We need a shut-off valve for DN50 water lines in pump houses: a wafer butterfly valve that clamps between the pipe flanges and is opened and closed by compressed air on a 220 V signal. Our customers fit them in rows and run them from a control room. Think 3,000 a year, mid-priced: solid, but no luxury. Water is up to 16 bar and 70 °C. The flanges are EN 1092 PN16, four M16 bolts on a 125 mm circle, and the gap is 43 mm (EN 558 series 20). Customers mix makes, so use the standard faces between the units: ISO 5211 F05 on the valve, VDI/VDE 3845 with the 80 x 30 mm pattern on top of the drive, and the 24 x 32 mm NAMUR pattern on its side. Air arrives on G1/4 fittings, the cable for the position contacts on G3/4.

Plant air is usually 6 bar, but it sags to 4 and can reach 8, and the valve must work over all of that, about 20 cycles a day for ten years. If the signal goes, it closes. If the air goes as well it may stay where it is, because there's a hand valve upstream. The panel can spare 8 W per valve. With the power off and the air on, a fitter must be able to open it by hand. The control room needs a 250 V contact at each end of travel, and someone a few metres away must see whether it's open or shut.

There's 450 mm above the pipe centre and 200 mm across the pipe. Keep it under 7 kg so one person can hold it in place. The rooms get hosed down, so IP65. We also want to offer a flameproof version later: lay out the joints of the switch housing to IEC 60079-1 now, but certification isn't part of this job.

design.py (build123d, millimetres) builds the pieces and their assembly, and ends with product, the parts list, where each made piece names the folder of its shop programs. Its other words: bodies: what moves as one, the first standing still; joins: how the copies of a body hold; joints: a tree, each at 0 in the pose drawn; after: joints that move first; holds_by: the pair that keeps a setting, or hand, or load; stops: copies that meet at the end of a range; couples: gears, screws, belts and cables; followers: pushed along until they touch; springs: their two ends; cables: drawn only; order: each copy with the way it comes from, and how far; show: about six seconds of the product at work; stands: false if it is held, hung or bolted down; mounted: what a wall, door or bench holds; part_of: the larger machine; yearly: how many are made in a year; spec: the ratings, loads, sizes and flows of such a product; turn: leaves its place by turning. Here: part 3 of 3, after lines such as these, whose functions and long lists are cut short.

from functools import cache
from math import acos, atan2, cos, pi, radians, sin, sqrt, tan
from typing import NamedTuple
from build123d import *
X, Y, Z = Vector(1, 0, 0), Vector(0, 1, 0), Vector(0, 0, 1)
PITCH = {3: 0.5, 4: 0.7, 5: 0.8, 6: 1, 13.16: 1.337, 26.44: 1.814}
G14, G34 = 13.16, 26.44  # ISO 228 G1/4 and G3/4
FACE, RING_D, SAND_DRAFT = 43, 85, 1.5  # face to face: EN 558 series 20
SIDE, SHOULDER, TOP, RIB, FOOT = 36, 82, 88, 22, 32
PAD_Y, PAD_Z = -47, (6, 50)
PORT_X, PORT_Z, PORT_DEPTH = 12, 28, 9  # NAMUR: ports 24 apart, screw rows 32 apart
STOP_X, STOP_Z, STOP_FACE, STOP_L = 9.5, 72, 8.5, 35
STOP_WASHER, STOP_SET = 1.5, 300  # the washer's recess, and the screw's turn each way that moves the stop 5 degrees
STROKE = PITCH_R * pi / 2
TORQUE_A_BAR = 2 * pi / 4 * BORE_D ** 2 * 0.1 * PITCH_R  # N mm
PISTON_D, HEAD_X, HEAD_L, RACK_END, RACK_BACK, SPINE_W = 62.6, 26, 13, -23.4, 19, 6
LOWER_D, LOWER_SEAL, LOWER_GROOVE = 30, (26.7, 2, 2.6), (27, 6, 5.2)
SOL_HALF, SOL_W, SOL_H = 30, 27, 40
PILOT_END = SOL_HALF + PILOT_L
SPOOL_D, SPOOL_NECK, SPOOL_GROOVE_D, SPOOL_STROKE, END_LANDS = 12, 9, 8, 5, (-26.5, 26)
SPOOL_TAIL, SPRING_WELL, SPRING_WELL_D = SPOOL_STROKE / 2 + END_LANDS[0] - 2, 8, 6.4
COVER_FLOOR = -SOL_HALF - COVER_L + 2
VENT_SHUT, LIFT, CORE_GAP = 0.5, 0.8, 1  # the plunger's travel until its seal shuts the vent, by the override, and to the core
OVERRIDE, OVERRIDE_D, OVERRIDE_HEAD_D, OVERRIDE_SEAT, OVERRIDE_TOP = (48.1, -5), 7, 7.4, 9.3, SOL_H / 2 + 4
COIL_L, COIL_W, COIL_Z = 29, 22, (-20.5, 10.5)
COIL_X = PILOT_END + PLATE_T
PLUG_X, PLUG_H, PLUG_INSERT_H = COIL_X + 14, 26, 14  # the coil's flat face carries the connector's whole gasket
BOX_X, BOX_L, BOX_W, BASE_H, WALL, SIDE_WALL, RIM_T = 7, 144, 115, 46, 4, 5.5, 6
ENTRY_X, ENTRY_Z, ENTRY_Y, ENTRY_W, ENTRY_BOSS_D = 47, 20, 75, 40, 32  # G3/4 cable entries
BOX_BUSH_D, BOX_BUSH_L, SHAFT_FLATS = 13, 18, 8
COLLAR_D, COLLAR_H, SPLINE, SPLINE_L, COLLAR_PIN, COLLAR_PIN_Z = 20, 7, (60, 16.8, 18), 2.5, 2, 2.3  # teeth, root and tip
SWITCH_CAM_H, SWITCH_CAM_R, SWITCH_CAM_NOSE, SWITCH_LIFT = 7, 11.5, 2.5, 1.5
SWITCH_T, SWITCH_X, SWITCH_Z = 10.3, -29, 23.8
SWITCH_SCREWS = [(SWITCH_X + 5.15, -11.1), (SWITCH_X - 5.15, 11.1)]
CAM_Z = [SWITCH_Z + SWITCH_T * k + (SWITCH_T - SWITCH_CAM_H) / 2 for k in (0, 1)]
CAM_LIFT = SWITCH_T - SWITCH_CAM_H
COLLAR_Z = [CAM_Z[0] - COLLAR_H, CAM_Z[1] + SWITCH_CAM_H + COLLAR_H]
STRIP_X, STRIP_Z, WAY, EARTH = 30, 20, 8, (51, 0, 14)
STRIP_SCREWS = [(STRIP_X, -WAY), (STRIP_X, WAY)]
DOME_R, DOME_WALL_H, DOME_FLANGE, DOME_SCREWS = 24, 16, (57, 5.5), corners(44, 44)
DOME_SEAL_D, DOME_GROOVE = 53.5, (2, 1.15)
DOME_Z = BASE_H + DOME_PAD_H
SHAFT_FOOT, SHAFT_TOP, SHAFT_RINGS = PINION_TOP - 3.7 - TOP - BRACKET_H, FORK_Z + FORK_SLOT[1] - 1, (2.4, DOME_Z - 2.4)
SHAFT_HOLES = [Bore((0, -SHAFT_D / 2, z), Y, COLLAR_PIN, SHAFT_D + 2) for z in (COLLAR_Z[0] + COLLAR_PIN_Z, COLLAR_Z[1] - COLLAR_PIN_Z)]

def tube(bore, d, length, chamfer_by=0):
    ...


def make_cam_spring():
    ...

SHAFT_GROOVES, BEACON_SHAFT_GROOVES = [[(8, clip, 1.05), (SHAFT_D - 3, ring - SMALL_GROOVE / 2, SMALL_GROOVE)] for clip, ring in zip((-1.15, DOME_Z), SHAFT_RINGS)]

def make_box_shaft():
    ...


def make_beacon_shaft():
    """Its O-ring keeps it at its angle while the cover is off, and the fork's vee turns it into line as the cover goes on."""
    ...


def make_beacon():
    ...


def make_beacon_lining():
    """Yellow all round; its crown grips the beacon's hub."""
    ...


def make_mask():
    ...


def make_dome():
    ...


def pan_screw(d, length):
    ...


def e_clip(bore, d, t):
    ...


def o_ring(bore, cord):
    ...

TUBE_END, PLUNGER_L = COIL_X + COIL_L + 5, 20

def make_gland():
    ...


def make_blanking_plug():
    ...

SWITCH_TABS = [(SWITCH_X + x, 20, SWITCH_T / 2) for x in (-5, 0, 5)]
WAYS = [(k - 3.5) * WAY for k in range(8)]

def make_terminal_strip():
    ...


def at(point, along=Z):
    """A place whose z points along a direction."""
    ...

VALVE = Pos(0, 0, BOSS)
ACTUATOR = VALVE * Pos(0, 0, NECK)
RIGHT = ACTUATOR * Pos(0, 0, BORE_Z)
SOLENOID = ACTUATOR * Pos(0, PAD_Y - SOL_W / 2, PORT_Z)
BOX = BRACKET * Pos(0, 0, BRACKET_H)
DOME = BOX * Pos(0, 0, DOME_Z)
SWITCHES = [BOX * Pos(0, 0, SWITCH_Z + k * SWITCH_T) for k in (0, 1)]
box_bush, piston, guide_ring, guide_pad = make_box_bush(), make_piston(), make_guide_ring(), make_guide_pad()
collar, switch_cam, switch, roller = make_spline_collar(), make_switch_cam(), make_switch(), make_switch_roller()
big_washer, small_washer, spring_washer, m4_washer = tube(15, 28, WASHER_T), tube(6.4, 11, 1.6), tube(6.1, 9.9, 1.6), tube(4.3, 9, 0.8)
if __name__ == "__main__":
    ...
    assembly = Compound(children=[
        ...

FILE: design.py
        *[BOX * Pos(0, 0, z) * box_bush for z in (0, DOME_Z - BOX_BUSH_L)],  # Box bush
        BOX * make_box_shaft(),  # Box shaft-1
        BOX * make_beacon_shaft(),  # Beacon shaft-1
        *[BOX * Pos(0, 0, z) * o_ring(7, 1.8) for z in SHAFT_RINGS],  # Shaft O-ring
        *[BOX * Pos(0, 0, grooves[0][1]) * e_clip(8, 16, 1) for grooves in (SHAFT_GROOVES, BEACON_SHAFT_GROOVES)],  # Shaft clip

        BOX * Pos(0, 0, COLLAR_Z[0]) * collar,  # Spline collar-1
        BOX * Pos(0, 0, COLLAR_Z[1]) * Rot(180, 0, 0) * collar,  # Spline collar-2
        *[BOX * at((0, -9, h.at[2]), Y) * tube(1.2, COLLAR_PIN, 18, 0.15) for h in SHAFT_HOLES],  # Collar pin
        BOX * Pos(0, 0, CAM_Z[0]) * switch_cam,  # Closed cam-1
        BOX * Pos(0, 0, CAM_Z[1] + SWITCH_CAM_H) * Rot(0, 0, -90) * Rot(180, 0, 0) * switch_cam,  # Open cam-1
        BOX * Pos(0, 0, CAM_Z[0] + SWITCH_CAM_H - SPLINE_L) * make_cam_spring(),  # Cam spring-1
        *[p * switch for p in SWITCHES],  # Switch
        SWITCHES[0] * Pos(-SWITCH_LIFT, 0, 0) * roller,  # Switch roller-1
        SWITCHES[1] * roller,  # Switch roller-2
        *[SWITCHES[1] * Pos(x, y, SWITCH_T) * pan_screw(3, 30) for x, y in SWITCH_SCREWS],  # Switch screw
        BOX * Pos(0, 0, STRIP_Z) * make_terminal_strip(),  # Terminal strip-1
        *[BOX * Pos(x, y, STRIP_Z + 6) * pan_screw(3, 12) for x, y in STRIP_SCREWS],  # Strip screw
        BOX * Pos(EARTH) * m4_washer,  # Earth washer-1
        BOX * Pos(EARTH) * Pos(0, 0, 0.8) * tube(4.1, 7, 1.2),  # Earth lock washer-1
        BOX * Pos(EARTH) * Pos(0, 0, 2) * pan_screw(4, 8),  # Earth screw-1
        BOX * at((ENTRY_X, -ENTRY_Y, ENTRY_Z), -Y) * make_gland(),  # Cable gland-1
        BOX * at((ENTRY_X, ENTRY_Y, ENTRY_Z), Y) * make_blanking_plug(),  # Blanking plug-1
        DOME * make_beacon(),  # Beacon-1
        DOME * make_beacon_lining(),  # Beacon lining-1
        DOME * make_mask(),  # Mask-1
        DOME * make_dome(),  # Dome-1
        DOME * Pos(0, 0, -DOME_GROOVE[1] / 2) * o_ring(52, 1.5),  # Dome seal-1
        *[DOME * Pos(x, y, DOME_FLANGE[1]) * m4_washer for x, y in DOME_SCREWS],  # Dome washer

        *[DOME * Pos(x, y, DOME_FLANGE[1] + 0.8) * pan_screw(4, 12) for x, y in DOME_SCREWS],  # Dome screw
    ])


def made(name, material, finish, **more):
    return {name: {"folder": name.lower().replace(" ", "_"), "material": material, "finish": finish, **more}}


def bought(what, *names, **more):
    return {name: {"bought": what, **more} for name in names}


def thread(male, d, pitch, start, end):
    return [{"male": male, "d": d, "pitch": pitch, "from": list(start), "to": list(end)}]


def copies(name, *numbers):
    return [f"{name}-{n}" for n in numbers]


def put(names, way=None, travel=0, **more):
    step = {"put": [names] if isinstance(names, str) else names, **more}
    return {**step, "from": list(way), "travel": travel} if way else step


def where(place, *point):
    return list((place * Pos(*point)).position)


def switch_wires():
    """Common, closed and open of each switch to six of the strip's eight ways."""
    for k, (place, ways) in enumerate(zip(SWITCHES, (WAYS[:3], WAYS[:4:-1]))):
        for n, (tab, y, colour) in enumerate(zip(SWITCH_TABS, ways, ("red", "blue", "white"))):
            over = [["frame", where(BOX, -4, 27 - 2 * n, BASE_H + 2), [1, 0, 0]], ["frame", where(BOX, 12 + 2 * n, 0, BASE_H + 6), [0, -1, 0]]]
            beside = [["frame", where(BOX, -14, 28 - 2 * n, BASE_H - 16), [1, 0, 0]]]
            yield {"d": 1.6, "finish": f"{colour} plastic", "through": [
                ["frame", where(place, *tab), [0, 1, 0]], *(beside if k else over), ["frame", where(BOX, STRIP_X - 7, y, STRIP_Z + 3), [1, 0, 0]]]}

BLACK, RED, STEEL = "#16171a", "#d9232e", "stainless steel"
RUBBER = {"material": "rubber NBR", "finish": "black rubber"}
product = {
    "name": "Pneumatically actuated wafer butterfly valve DN50",
    "yearly": 3000,
    "pieces": {
        **made("Valve body", "ductile iron", "#2456b0 paint"),
        **made("Seat", "rubber EPDM", "black rubber"),
        **made("Disc", "ductile iron", "nickel"),
        **made("Stem", "stainless steel 420", STEEL),
        **made("Top bush", "phosphor bronze", "bronze"),
        **made("Stem bush", "phosphor bronze", "bronze"),
        **made("Foot bush", "phosphor bronze", "bronze"),
        **made("Housing", "aluminium 6063-T6", "anodised aluminium",
               threads=[t for s in (-1, 1) for t in thread(False, 6, 1, (s * STOP_X, -SIDE, STOP_Z), (s * STOP_X, -LOWER_D / 2, STOP_Z))]),
        **made("Right cap", "aluminium A380", f"{RED} paint"),
        **made("Left cap", "aluminium A380", f"{RED} paint"),
        **made("Piston", "aluminium A380", "aluminium"),
        **made("Guide ring", "acetal (POM)", "white plastic", flexible=True),
        **made("Guide pad", "acetal (POM)", "white plastic"),
        **made("Pinion", "alloy steel 42CrMo4", "nickel"),
        **made("Lower bearing", "acetal (POM)", "white plastic", flexible=True),
        **made("Upper bearing", "phosphor bronze", "bronze"),
        **made("Stop cam", "alloy steel 42CrMo4", "nickel"),
        **made("Indicator", "ABS", f"{BLACK} plastic"),
        **made("Pointer", "ABS", "yellow plastic"),
        **made("Solenoid body", "aluminium 6061-T6", "black anodised"),
        **made("Spool", "aluminium 6061-T6", "aluminium"),
        **made("Pilot piston", "acetal (POM)", "white plastic"),
        **made("Spool spring", "stainless steel 304", STEEL),
        **made("Rear cover", "PA6-GF30", f"{BLACK} plastic"),
        **made("Pilot housing", "PA6-GF30", "#2a2b2e plastic"),
        **made("Override", "brass C360", "nickel"),
        **made("Coil plate", "steel DC01", "nickel"),
        **made("Left leg", "stainless steel 304", f"{BLACK} paint"),
        **made("Right leg", "stainless steel 304", f"{BLACK} paint"),
        **made("Channel", "stainless steel 304", f"{BLACK} paint"),
        **made("Box base", "aluminium A356", f"{BLACK} paint"),  # base and cover are gravity die cast, so that their solid flanges are sound
        **made("Box cover", "aluminium A356", f"{BLACK} paint"),
        **made("Box bush", "phosphor bronze", "bronze"),
        **made("Box shaft", "stainless steel 303", STEEL),
        **made("Beacon shaft", "stainless steel 303", STEEL),
        **made("Spline collar", "acetal (POM)", "white plastic"),
        **made("Closed cam", "PC", f"{RED} plastic", folder="switch_cam"),
        **made("Open cam", "PC", "yellow plastic", folder="switch_cam"),
        **made("Cam spring", "stainless steel 304", STEEL),
        **made("Beacon", "ABS", f"{RED} plastic"),
        **made("Beacon lining", "ABS", "yellow plastic"),
        **made("Mask", "ABS", f"{BLACK} plastic"),
        **made("Dome", "PC", "clear"),
        # Screws that clamp only metal and have no spring washer or lock nut take thread-locking compound; those through plastic go in dry, at 0.5 Nm
        **bought("ISO4762 M6x20", "Mounting screw", "Cap screw", finish=STEEL),
        **bought("ISO4762 M6x25", "Lid screw", finish=STEEL),
        **bought("ISO4762 M5x30", "Solenoid screw", finish=STEEL),
        **bought("ISO4017 M6x35", "Stop screw", finish=STEEL),  # class A4-80
        **bought("ISO4017 M6x12", "Box bolt", finish=STEEL),
        **bought("ISO4017 M5x8", "Foot bolt", finish=STEEL),
        **bought("DIN 6921 flange bolt M5x10", "Leg bolt", finish=STEEL, material="stainless steel 304", threads=thread(True, 5, 0.8, (0, 0, 0), (0, 0, -10))),
        **bought("ISO7045 M3x8", "Cover screw", "Sealing screw", finish=STEEL),
        **bought("ISO7045 M3x12", "Strip screw"),
        **bought("ISO7045 M3x30", "Plug screw", "Switch screw", finish=STEEL),
        **bought("ISO 7046 countersunk screw M3x30", "Pilot screw", finish=STEEL, material="stainless steel 304", threads=thread(True, 3, 0.5, (0, 0, -2), (0, 0, -30))),
        **bought("ISO7045 M4x8", "Earth screw", finish=STEEL),
        **bought("ISO7045 M4x12", "Dome screw", finish=STEEL),
        **bought("ISO4032 M6", "Lock nut", finish=STEEL),
        **bought("ISO7089 M4", "Earth washer", "Dome washer", finish=STEEL),
        **bought("ISO 7092 small washer 6", "Stop washer", finish=STEEL, material="stainless steel 304"),
        **bought("ISO7089 M14", "Steel washer", finish=STEEL),
        **bought("NYLON M14", "Thrust washer"),
        **bought("DIN 7980 spring washer 6", "Spring washer", "Mounting washer", finish=STEEL, material="stainless steel 304"),
        **bought("DIN 7980 spring washer 4", "Earth lock washer", finish=STEEL, material="stainless steel 304"),
        **bought("DIN6799 12", "Clip", finish=STEEL),
        **bought("DIN6799 8", "Shaft clip", finish=STEEL),
        **bought("DIN 472 circlip 30 x 1.2", "Keeper ring", finish=STEEL, material="stainless spring steel 301", flexible=True),  # with washer and clip, it keeps the stem from blowing out
        **bought("ISO 8752 spring pin 2x18", "Collar pin", finish=STEEL, material="stainless spring steel 301"),
        **bought("NYLON M3", "Sealing washer"),
        **bought("ORING 3x1.5", "Channel O-ring", **RUBBER),
        **bought("ORING 4.5x1.5", "Override O-ring", **RUBBER),
        **bought("ORING 5x1.5", "Stop O-ring", **RUBBER),
        **bought("ORING 7x1.8", "Shaft O-ring", **RUBBER),
        **bought("oval spool seal for a 12 bore, HNBR", "Spool ring", **RUBBER),  # 80 Shore, stretched 5 %, greased
        **bought("ORING 11x1.8", "Stem O-ring", "Upper O-ring", **RUBBER),
        **bought("ORING 14x1.5", "Armature O-ring", "Cover O-ring", **RUBBER),
        **bought("ORING 16x2", "Pilot O-ring", **RUBBER),  # 60 Shore, greased
        **bought("ORING 15x2", "Port O-ring", **RUBBER),
        **bought("ORING 26.5x2", "Lower O-ring", **RUBBER),
        **bought("ORING 52x1.5", "Dome seal", **RUBBER),
        **bought("ORING 57x3.5", "Piston O-ring", **RUBBER),
        **bought("O-ring 67 x 2 NBR", "Cap seal", **RUBBER),
        **bought("O-ring 115 x 2 NBR", "Box seal", **RUBBER),
        **bought("sintered brass silencer G1/4", "Silencer", finish="brass", material="brass", threads=thread(True, G14, PITCH[G14], (0, 0, 0), (0, 0, -6))),
        **bought("3/2 solenoid armature, 9 mm tube with sprung plunger", "Armature tube", finish=STEEL, material="stainless steel 430",
                 threads=thread(True, 8, 0.75, (COIL_X + COIL_L - 1, 0, 0), (TUBE_END, 0, 0))),
        **bought("3/2 solenoid armature, 9 mm tube with sprung plunger", "Plunger", finish=STEEL, material="stainless steel 430"),
        **bought("3/2 solenoid armature, 9 mm tube with sprung plunger", "Nozzle seal", "Vent seal", **RUBBER),
        **bought("solenoid coil 220 V 5.5 VA, 22 mm", "Coil", finish="#2a2b2e plastic", material="PBT-GF30", grams=55,
                 threads=thread(False, 3, 0.5, (PLUG_X, 0, COIL_Z[0]), (PLUG_X, 0, COIL_Z[0] + 7))),  # to be ordered with the connector's screw 14 mm from the coil plate
        **bought("vented coil nut M8x0.75", "Coil nut", finish=f"{BLACK} plastic", material="acetal (POM)", threads=thread(False, 8, 0.75, (0, 0, 0), (0, 0, 6))),
        **bought("form B valve connector 250 V", "Plug shell", finish="clear", material="PC"),
        **bought("form B valve connector 250 V", "Plug gasket", "Plug cable seal", **RUBBER),
        **bought("form B valve connector 250 V", "Plug insert", "Plug nut", finish="#2a2b2e plastic", material="PA6-GF30"),
        **bought("microswitch with roller plunger 250 V 5 A", "Switch", finish="#3a3b3e plastic", material="PBT-GF30"),
        **bought("microswitch with roller plunger 250 V 5 A", "Switch roller", finish=STEEL, material="stainless steel 304"),
        **bought("terminal strip, 8 ways, 250 V 2.5 mm2", "Terminal strip", finish="white plastic", material="PA6"),
        # Gland and plug are sold with their sealing rings, which aren't drawn
        **bought("cable gland G3/4", "Cable gland", finish=f"{BLACK} plastic", material="PA6", threads=thread(True, G34, PITCH[G34], (0, 0, 0), (0, 0, -12))),
        **bought("blanking plug G3/4", "Blanking plug", finish=f"{BLACK} plastic", material="PA6", threads=thread(True, G34, PITCH[G34], (0, 0, 0), (0, 0, -12))),
    },
    "bodies": {
        "frame": ["Valve body-1"],
        "spindle": ["Pinion-1", "Lower O-ring-1", "Lower bearing-1", "Upper O-ring-1", "Stop cam-1", "Indicator-1", *copies("Pointer", 1, 2), "Stem-1", "Disc-1",
                    *copies("Stem O-ring", 1, 2), *copies("Clip", 1, 2), "Box shaft-1", "Beacon shaft-1", *copies("Shaft O-ring", 1, 2), *copies("Shaft clip", 1, 2),
                    *copies("Spline collar", 1, 2), *copies("Collar pin", 1, 2), "Beacon-1", "Beacon lining-1"],
        "closed cam": ["Closed cam-1"],
        "open cam": ["Open cam-1"],
        **{f"{name.lower()} {n}": [f"{name}-{n}"] for name in ("Stop screw", "Lock nut") for n in (1, 2)},
        **{side: [f"{name}-{n}" for name in ("Piston", "Piston O-ring", "Guide ring", "Guide pad")] for n, side in ((1, "right piston"), (2, "left piston"))},
        "spool": ["Spool-1", *copies("Spool ring", *range(1, 7)), "Pilot piston-1", "Pilot O-ring-1"],
        "plunger": ["Plunger-1", "Nozzle seal-1", "Vent seal-1"],
        "override": ["Override-1", "Override O-ring-1"],
        "closed roller": ["Switch roller-1"],
        "open roller": ["Switch roller-2"],
    },
    "joins": [
        *[[bush, "Valve body-1", "press"] for bush in ("Top bush-1", "Stem bush-1", "Foot bush-1")],
        ["Seat-1", "Valve body-1", "press"],  # the stem also keys it
        ["Keeper ring-1", "Valve body-1", "snap"],
        *[[pointer, "Indicator-1", "press"] for pointer in copies("Pointer", 1, 2)],
        ["Pilot piston-1", "Spool-1", "press"],  # air and spring only ever push these two together
        ["Box bush-1", "Box base-1", "press"], ["Box bush-2", "Box cover-1", "press"],
        *[[pin, "Box shaft-1", "press"] for pin in copies("Collar pin", 1, 2)],
        ["Beacon lining-1", "Beacon-1", "press"],
    ],
    "joints": [
        # Air on the pistons also holds the valve against its stops, and the seat alone grips it only near shut
        {"name": "valve", "type": "hinge", "on": "frame", "moves": "spindle", "at": where(ACTUATOR, 0, 0, 0), "axis": [0, 0, 1], "range": [0, 90], "holds_by": ["Disc-1", "Seat-1"]},
        {"name": "right stroke", "type": "slide", "on": "frame", "moves": "right piston", "at": where(RIGHT, HEAD_X, 0, 0), "axis": [1, 0, 0], "range": [0, STROKE]},
        {"name": "left stroke", "type": "slide", "on": "frame", "moves": "left piston", "at": where(RIGHT, -HEAD_X, 0, 0), "axis": [-1, 0, 0], "range": [0, STROKE]},
        # Pilot air on the piston shifts the spool; supply air on its tail returns it, helped by the spring
        {"name": "spool", "type": "slide", "on": "frame", "moves": "spool", "at": where(SOLENOID, 0, 0, 0), "axis": [-1, 0, 0], "range": [0, SPOOL_STROKE], "holds_by": "load"},
        {"name": "plunger", "type": "slide", "on": "frame", "moves": "plunger", "at": where(SOLENOID, PILOT_END, 0, 0), "axis": [1, 0, 0], "range": [0, LIFT]},
        {"name": "override", "type": "hinge", "on": "frame", "moves": "override", "at": where(SOLENOID, *OVERRIDE, OVERRIDE_SEAT), "axis": [0, 0, 1], "range": [0, 90],
         "holds_by": ["Override O-ring-1", "Pilot housing-1"]},
        *[{"name": f"{end} switch", "type": "slide", "on": "frame", "moves": f"{end} roller", "at": where(place, SWITCH_X, 0, SWITCH_T / 2), "axis": [-1, 0, 0], "range": span}
          for end, place, span in (("closed", SWITCHES[0], [-SWITCH_LIFT, 0]), ("open", SWITCHES[1], [0, SWITCH_LIFT]))],
        # Settings: a cam is lifted off its spline and turned; a stop screw is turned with its nut slack, and can be screwed right out
        *[{"name": f"{end} cam", "type": "turn-slide", "on": "spindle", "moves": f"{end} cam", "at": where(place, 0, 0, SWITCH_T / 2), "axis": list(way),
           "range": {"slide": [0, CAM_LIFT], "turn": [-180, 180]}, "after": {f"{end} cam.slide": CAM_LIFT}, "holds_by": [f"{end.title()} cam-1", f"Spline collar-{n}"]}
          for n, end, place, way in ((1, "closed", SWITCHES[0], Z), (2, "open", SWITCHES[1], -Z))],
        *[joint for n, x in ((1, -STOP_X), (2, STOP_X)) for screw in [{"type": "screw", "at": where(ACTUATOR, x, -SIDE, STOP_Z), "axis": [0, -1, 0], "pitch": PITCH[6]}] for joint in (
            {**screw, "name": f"stop {n}", "on": "frame", "moves": f"stop screw {n}", "range": [-STOP_SET, STOP_SET], "after": {"valve": 45, f"lock {n}": 360},
             "holds_by": [f"Lock nut-{n}", f"Stop washer-{n}"]},
            {**screw, "name": f"lock {n}", "on": f"stop screw {n}", "moves": f"lock nut {n}", "range": [0, 360]})],
    ],
    "stops": [
        {"joint": "valve", "at": 0, "between": ["Stop cam-1", "Stop screw-2"]}, {"joint": "valve", "at": 90, "between": ["Stop cam-1", "Stop screw-1"]},
        {"joint": "spool", "at": 0, "between": ["Pilot piston-1", "Pilot housing-1"]}, {"joint": "spool", "at": SPOOL_STROKE, "between": ["Pilot piston-1", "Solenoid body-1"]},
        *[{"joint": "override", "at": end, "between": ["Override-1", "Pilot screw-1"]} for end in (0, 90)],
    ],
    "couples": [{"follows": f"{side} stroke", "drive": "valve", "ratio": STROKE / 90, "between": [f"Piston-{n}", "Pinion-1"]} for n, side in ((1, "right"), (2, "left"))],
    "followers": [
        {"joint": "plunger", "between": ["Plunger-1", "Override-1"], "toward": -1},
        {"joint": "closed switch", "between": ["Switch roller-1", "Closed cam-1"], "toward": -1},
        {"joint": "open switch", "between": ["Switch roller-2", "Open cam-1"], "toward": -1},
    ],
    "springs": [{"copy": "Spool spring-1", "from": ["frame", where(SOLENOID, COVER_FLOOR, 0, 0)], "to": ["spool", where(SOLENOID, SPOOL_TAIL + SPRING_WELL, 0, 0)]},
                {"copy": "Cam spring-1", "from": ["closed cam", where(BOX, 0, 0, CAM_Z[0] + SWITCH_CAM_H - SPLINE_L)], "to": ["open cam", where(BOX, 0, 0, CAM_Z[1] + SPLINE_L)]}],
    "cables": list(switch_wires()),  # the plant's cables, with their earth cores and the fuses in its panel, are left out
    "order": [
        put("Valve body-1"),
        put("Foot bush-1", Z, 190), put("Stem bush-1", Z, 110), put("Top bush-1", Z, 30),
        put("Seat-1", -Y, 60), put("Disc-1", -Y, 50),  # the seat is folded in, and the disc goes in edge first and is turned shut
        {"group": "stem", "steps": [put("Stem-1"), put(copies("Stem O-ring", 1, 2), Z, 40), put("Clip-1", -X, 30)]},
        put("@stem", Z, 200), put("Steel washer-1", Z, 30), put("Keeper ring-1", Z, 30),
        {"group": "pinion", "steps": [put("Pinion-1"), put("Lower bearing-1", -Z, 20), put("Lower O-ring-1", -Z, 10), put("Stop cam-1", Z, 45),
                                      put("Upper bearing-1", Z, 40), put("Upper O-ring-1", Z, 30)]},
        *[{"group": f"piston {n}", "steps": [put(f"Piston-{n}"), put(f"Piston O-ring-{n}", way, 25), put(f"Guide ring-{n}", way, 20),
                                             put(f"Guide pad-{n}", Z.cross(-way), 10)]} for n, way in ((1, X), (2, -X))],
        *[{"group": f"stop {n}", "steps": [put(f"Stop screw-{n}"), *[put(f"{name}-{n}", Y, 35) for name in ("Lock nut", "Stop washer", "Stop O-ring")]]} for n in (1, 2)],
        {"group": "actuator", "steps": [
            put("Housing-1"), put("@pinion", -Z, 115), put("Thrust washer-1", Z, 25), put("Steel washer-2", Z, 25), put("Clip-2", -X, 30),
            put("@piston 1", X, 90), put("@piston 2", -X, 90),  # both go in together while the pinion turns
            put("Cap seal-1", -X, 10), put("Cap seal-2", X, 10), put("Left cap-1", -X, 30), put("Right cap-1", X, 30),
            put(copies("Cap screw", 1, 2, 3, 4), -X, 25), put(copies("Cap screw", 5, 6, 7, 8), X, 25),
            put("@stop 1", -Y, 35), put("@stop 2", -Y, 35)]},
        put("@actuator", Z, 25),
        *[put(copies(name, *pair), path=[[0, 0, -25], [0, way, 0]]) for name in ("Mounting washer", "Mounting screw") for pair, way in (((1, 3), -40), ((2, 4), 40))],
        {"group": "spool", "steps": [put("Spool-1"), put(copies("Spool ring", 1, 2, 3), -X, 30), put(copies("Spool ring", 4, 5, 6), X, 35),
                                     put("Pilot piston-1", X, 10), put("Pilot O-ring-1", X, 10)]},
        {"group": "override", "steps": [put("Override-1"), put("Override O-ring-1", -Z, 20)]},
        {"group": "plug", "steps": [put("Plug shell-1"), put("Plug insert-1", Z, 20), put("Plug gasket-1", Z, 10), put("Plug cable seal-1", -X, 20), put("Plug nut-1", -X, 15)]},
        {"group": "solenoid valve", "steps": [
            put("Solenoid body-1"), put("@spool", X, 65), put("Spool spring-1", -X, 25), put("Cover O-ring-1", -X, 10), put("Rear cover-1", -X, 15), put(copies("Cover screw", 1, 2), -X, 15),
            put("Channel O-ring-1", X, 15), put("Pilot housing-1", X, 20), put("Sealing washer-1", -Z, 10), put("Sealing screw-1", -Z, 10),
            put("@override", Z, 30), put("Armature O-ring-1", X, 10),
            put(["Armature tube-1", "Plunger-1", "Nozzle seal-1", "Vent seal-1"], X, 15), put("Coil plate-1", X, 45), put(copies("Pilot screw", 1, 2), X, 35), put("Coil-1", X, 40), put("Coil nut-1", X, 10),
            put("@plug", -Z, 15), put("Sealing washer-2", -Z, 10), put("Plug screw-1", -Z, 35), put(copies("Silencer", 1, 2), -Z, 10), put(copies("Port O-ring", 1, 2), Y, 10)]},
        put("@solenoid valve", -Y, 20), put(copies("Solenoid screw", 1, 2), -Y, 35),
        put("Indicator-1", Z, 25), put(copies("Pointer", 1, 2), Z, 15), put(["Left leg-1", "Right leg-1"], Z, 20), put(copies("Foot bolt", 1, 2, 3, 4), Z, 15),
        {"group": "shaft", "steps": [
            put("Box shaft-1"), put("Spline collar-1", Z, 50), put("Closed cam-1", Z, 45), put("Cam spring-1", Z, 40), put("Open cam-1", Z, 35),
            put("Spline collar-2", Z, 30), put(copies("Collar pin", 1, 2), -Y, 20), put("Shaft O-ring-1", -Z, 40)]},
        {"group": "box", "steps": [
            put("Box base-1"), put("Box bush-1", -Z, 20), put("@shaft", Z, 75), put("Shaft clip-1", -X, 20),
            put(["Switch-1", "Switch roller-1"], path=[[-4, 0, 0], [0, 0, 40]]), put(["Switch-2", "Switch roller-2"], path=[[-4, 0, 0], [0, 0, 30]]),
            put(copies("Switch screw", 1, 2), Z, 35), put("Terminal strip-1", Z, 35), put(copies("Strip screw", 1, 2), Z, 30),
            put("Earth washer-1", Z, 40), put("Earth lock washer-1", Z, 40), put("Earth screw-1", Z, 40), put("Cable gland-1", -Y, 20), put("Blanking plug-1", Y, 20),
            put("Channel-1", -Z, 40), put(copies("Box bolt", 1, 2, 3, 4), -Z, 20)]},
        put("@box", Z, 35), put(copies("Leg bolt", 1, 2), -X, 15), put(copies("Leg bolt", 3, 4), X, 15),
        {"group": "beacon shaft", "steps": [put("Beacon shaft-1"), put("Shaft O-ring-2", Z, 40)]},
        {"group": "beacon", "steps": [put("Beacon-1"), put("Beacon lining-1", -Z, 35)]},
        {"group": "lid", "steps": [
            put("Box cover-1"), put("Box bush-2", Z, 20), put("@beacon shaft", -Z, 75), put("Shaft clip-2", -X, 20), put("@beacon", Z, 40), put("Mask-1", Z, 40),
            put("Dome seal-1", Z, 45), put("Dome-1", Z, 45), put(copies("Dome washer", 1, 2, 3, 4), Z, 10), put(copies("Dome screw", 1, 2, 3, 4), Z, 20)]},
        put("Box seal-1", Z, 10), put("@lid", Z, 30), put(copies("Spring washer", *range(1, 7)), Z, 15), put(copies("Lid screw", *range(1, 7)), Z, 35),
    ],
    "show": [
        {"move": {"override": 90, "spool": SPOOL_STROKE}, "seconds": 0.6}, {"move": {"valve": 90}, "seconds": 2.4},
        {"move": {"override": 0, "spool": 0}, "seconds": 0.6}, {"move": {"valve": 0}, "seconds": 2.4},
    ],
    "stands": False, "mounted": ["Valve body-1"], "part_of": "water pipeline",
    "spec": {
        "size": [None, None, 459], "grams": 6100, "volts": 220, "watts": 5.5, "ip": 65,
        "mates": [["Valve body-1", "PCD 125"], ["Solenoid body-1", "G1/4"], ["Box base-1", "G3/4"]],
        "work": [{"drive": "valve", "by": "fluid", "rated": round(6 * TORQUE_A_BAR), "out": "valve", "travel": 90, "newtons": 15000}],  # both pistons at 6 bar, as a torque
        "loads": [{"in": "Valve body-1", "bar": 16}, {"in": "Housing-1", "bar": 8}, {"in": "Solenoid body-1", "bar": 8}, {"joint": "valve", "newton_metres": round(8 * TORQUE_A_BAR / 1000)}],
        "flows": [
            {"of": "water", "bar": 16, "in": where(VALVE, 16, 5 - FACE / 2, 0), "out": where(VALVE, 16, FACE / 2 - 5, 0), "open": {"valve": 90}, "shut": {"valve": 0}},
            *[{"of": "air", "bar": 8, "in": where(SOLENOID, 0, 0, 2 - SOL_H / 2), "out": where(ACTUATOR, x, PAD_Y + 4, PORT_Z), "open": {"spool": fed}, "shut": {"spool": SPOOL_STROKE - fed}}
              for x, fed in ((-PORT_X, SPOOL_STROKE), (PORT_X, 0))]],
    },
}
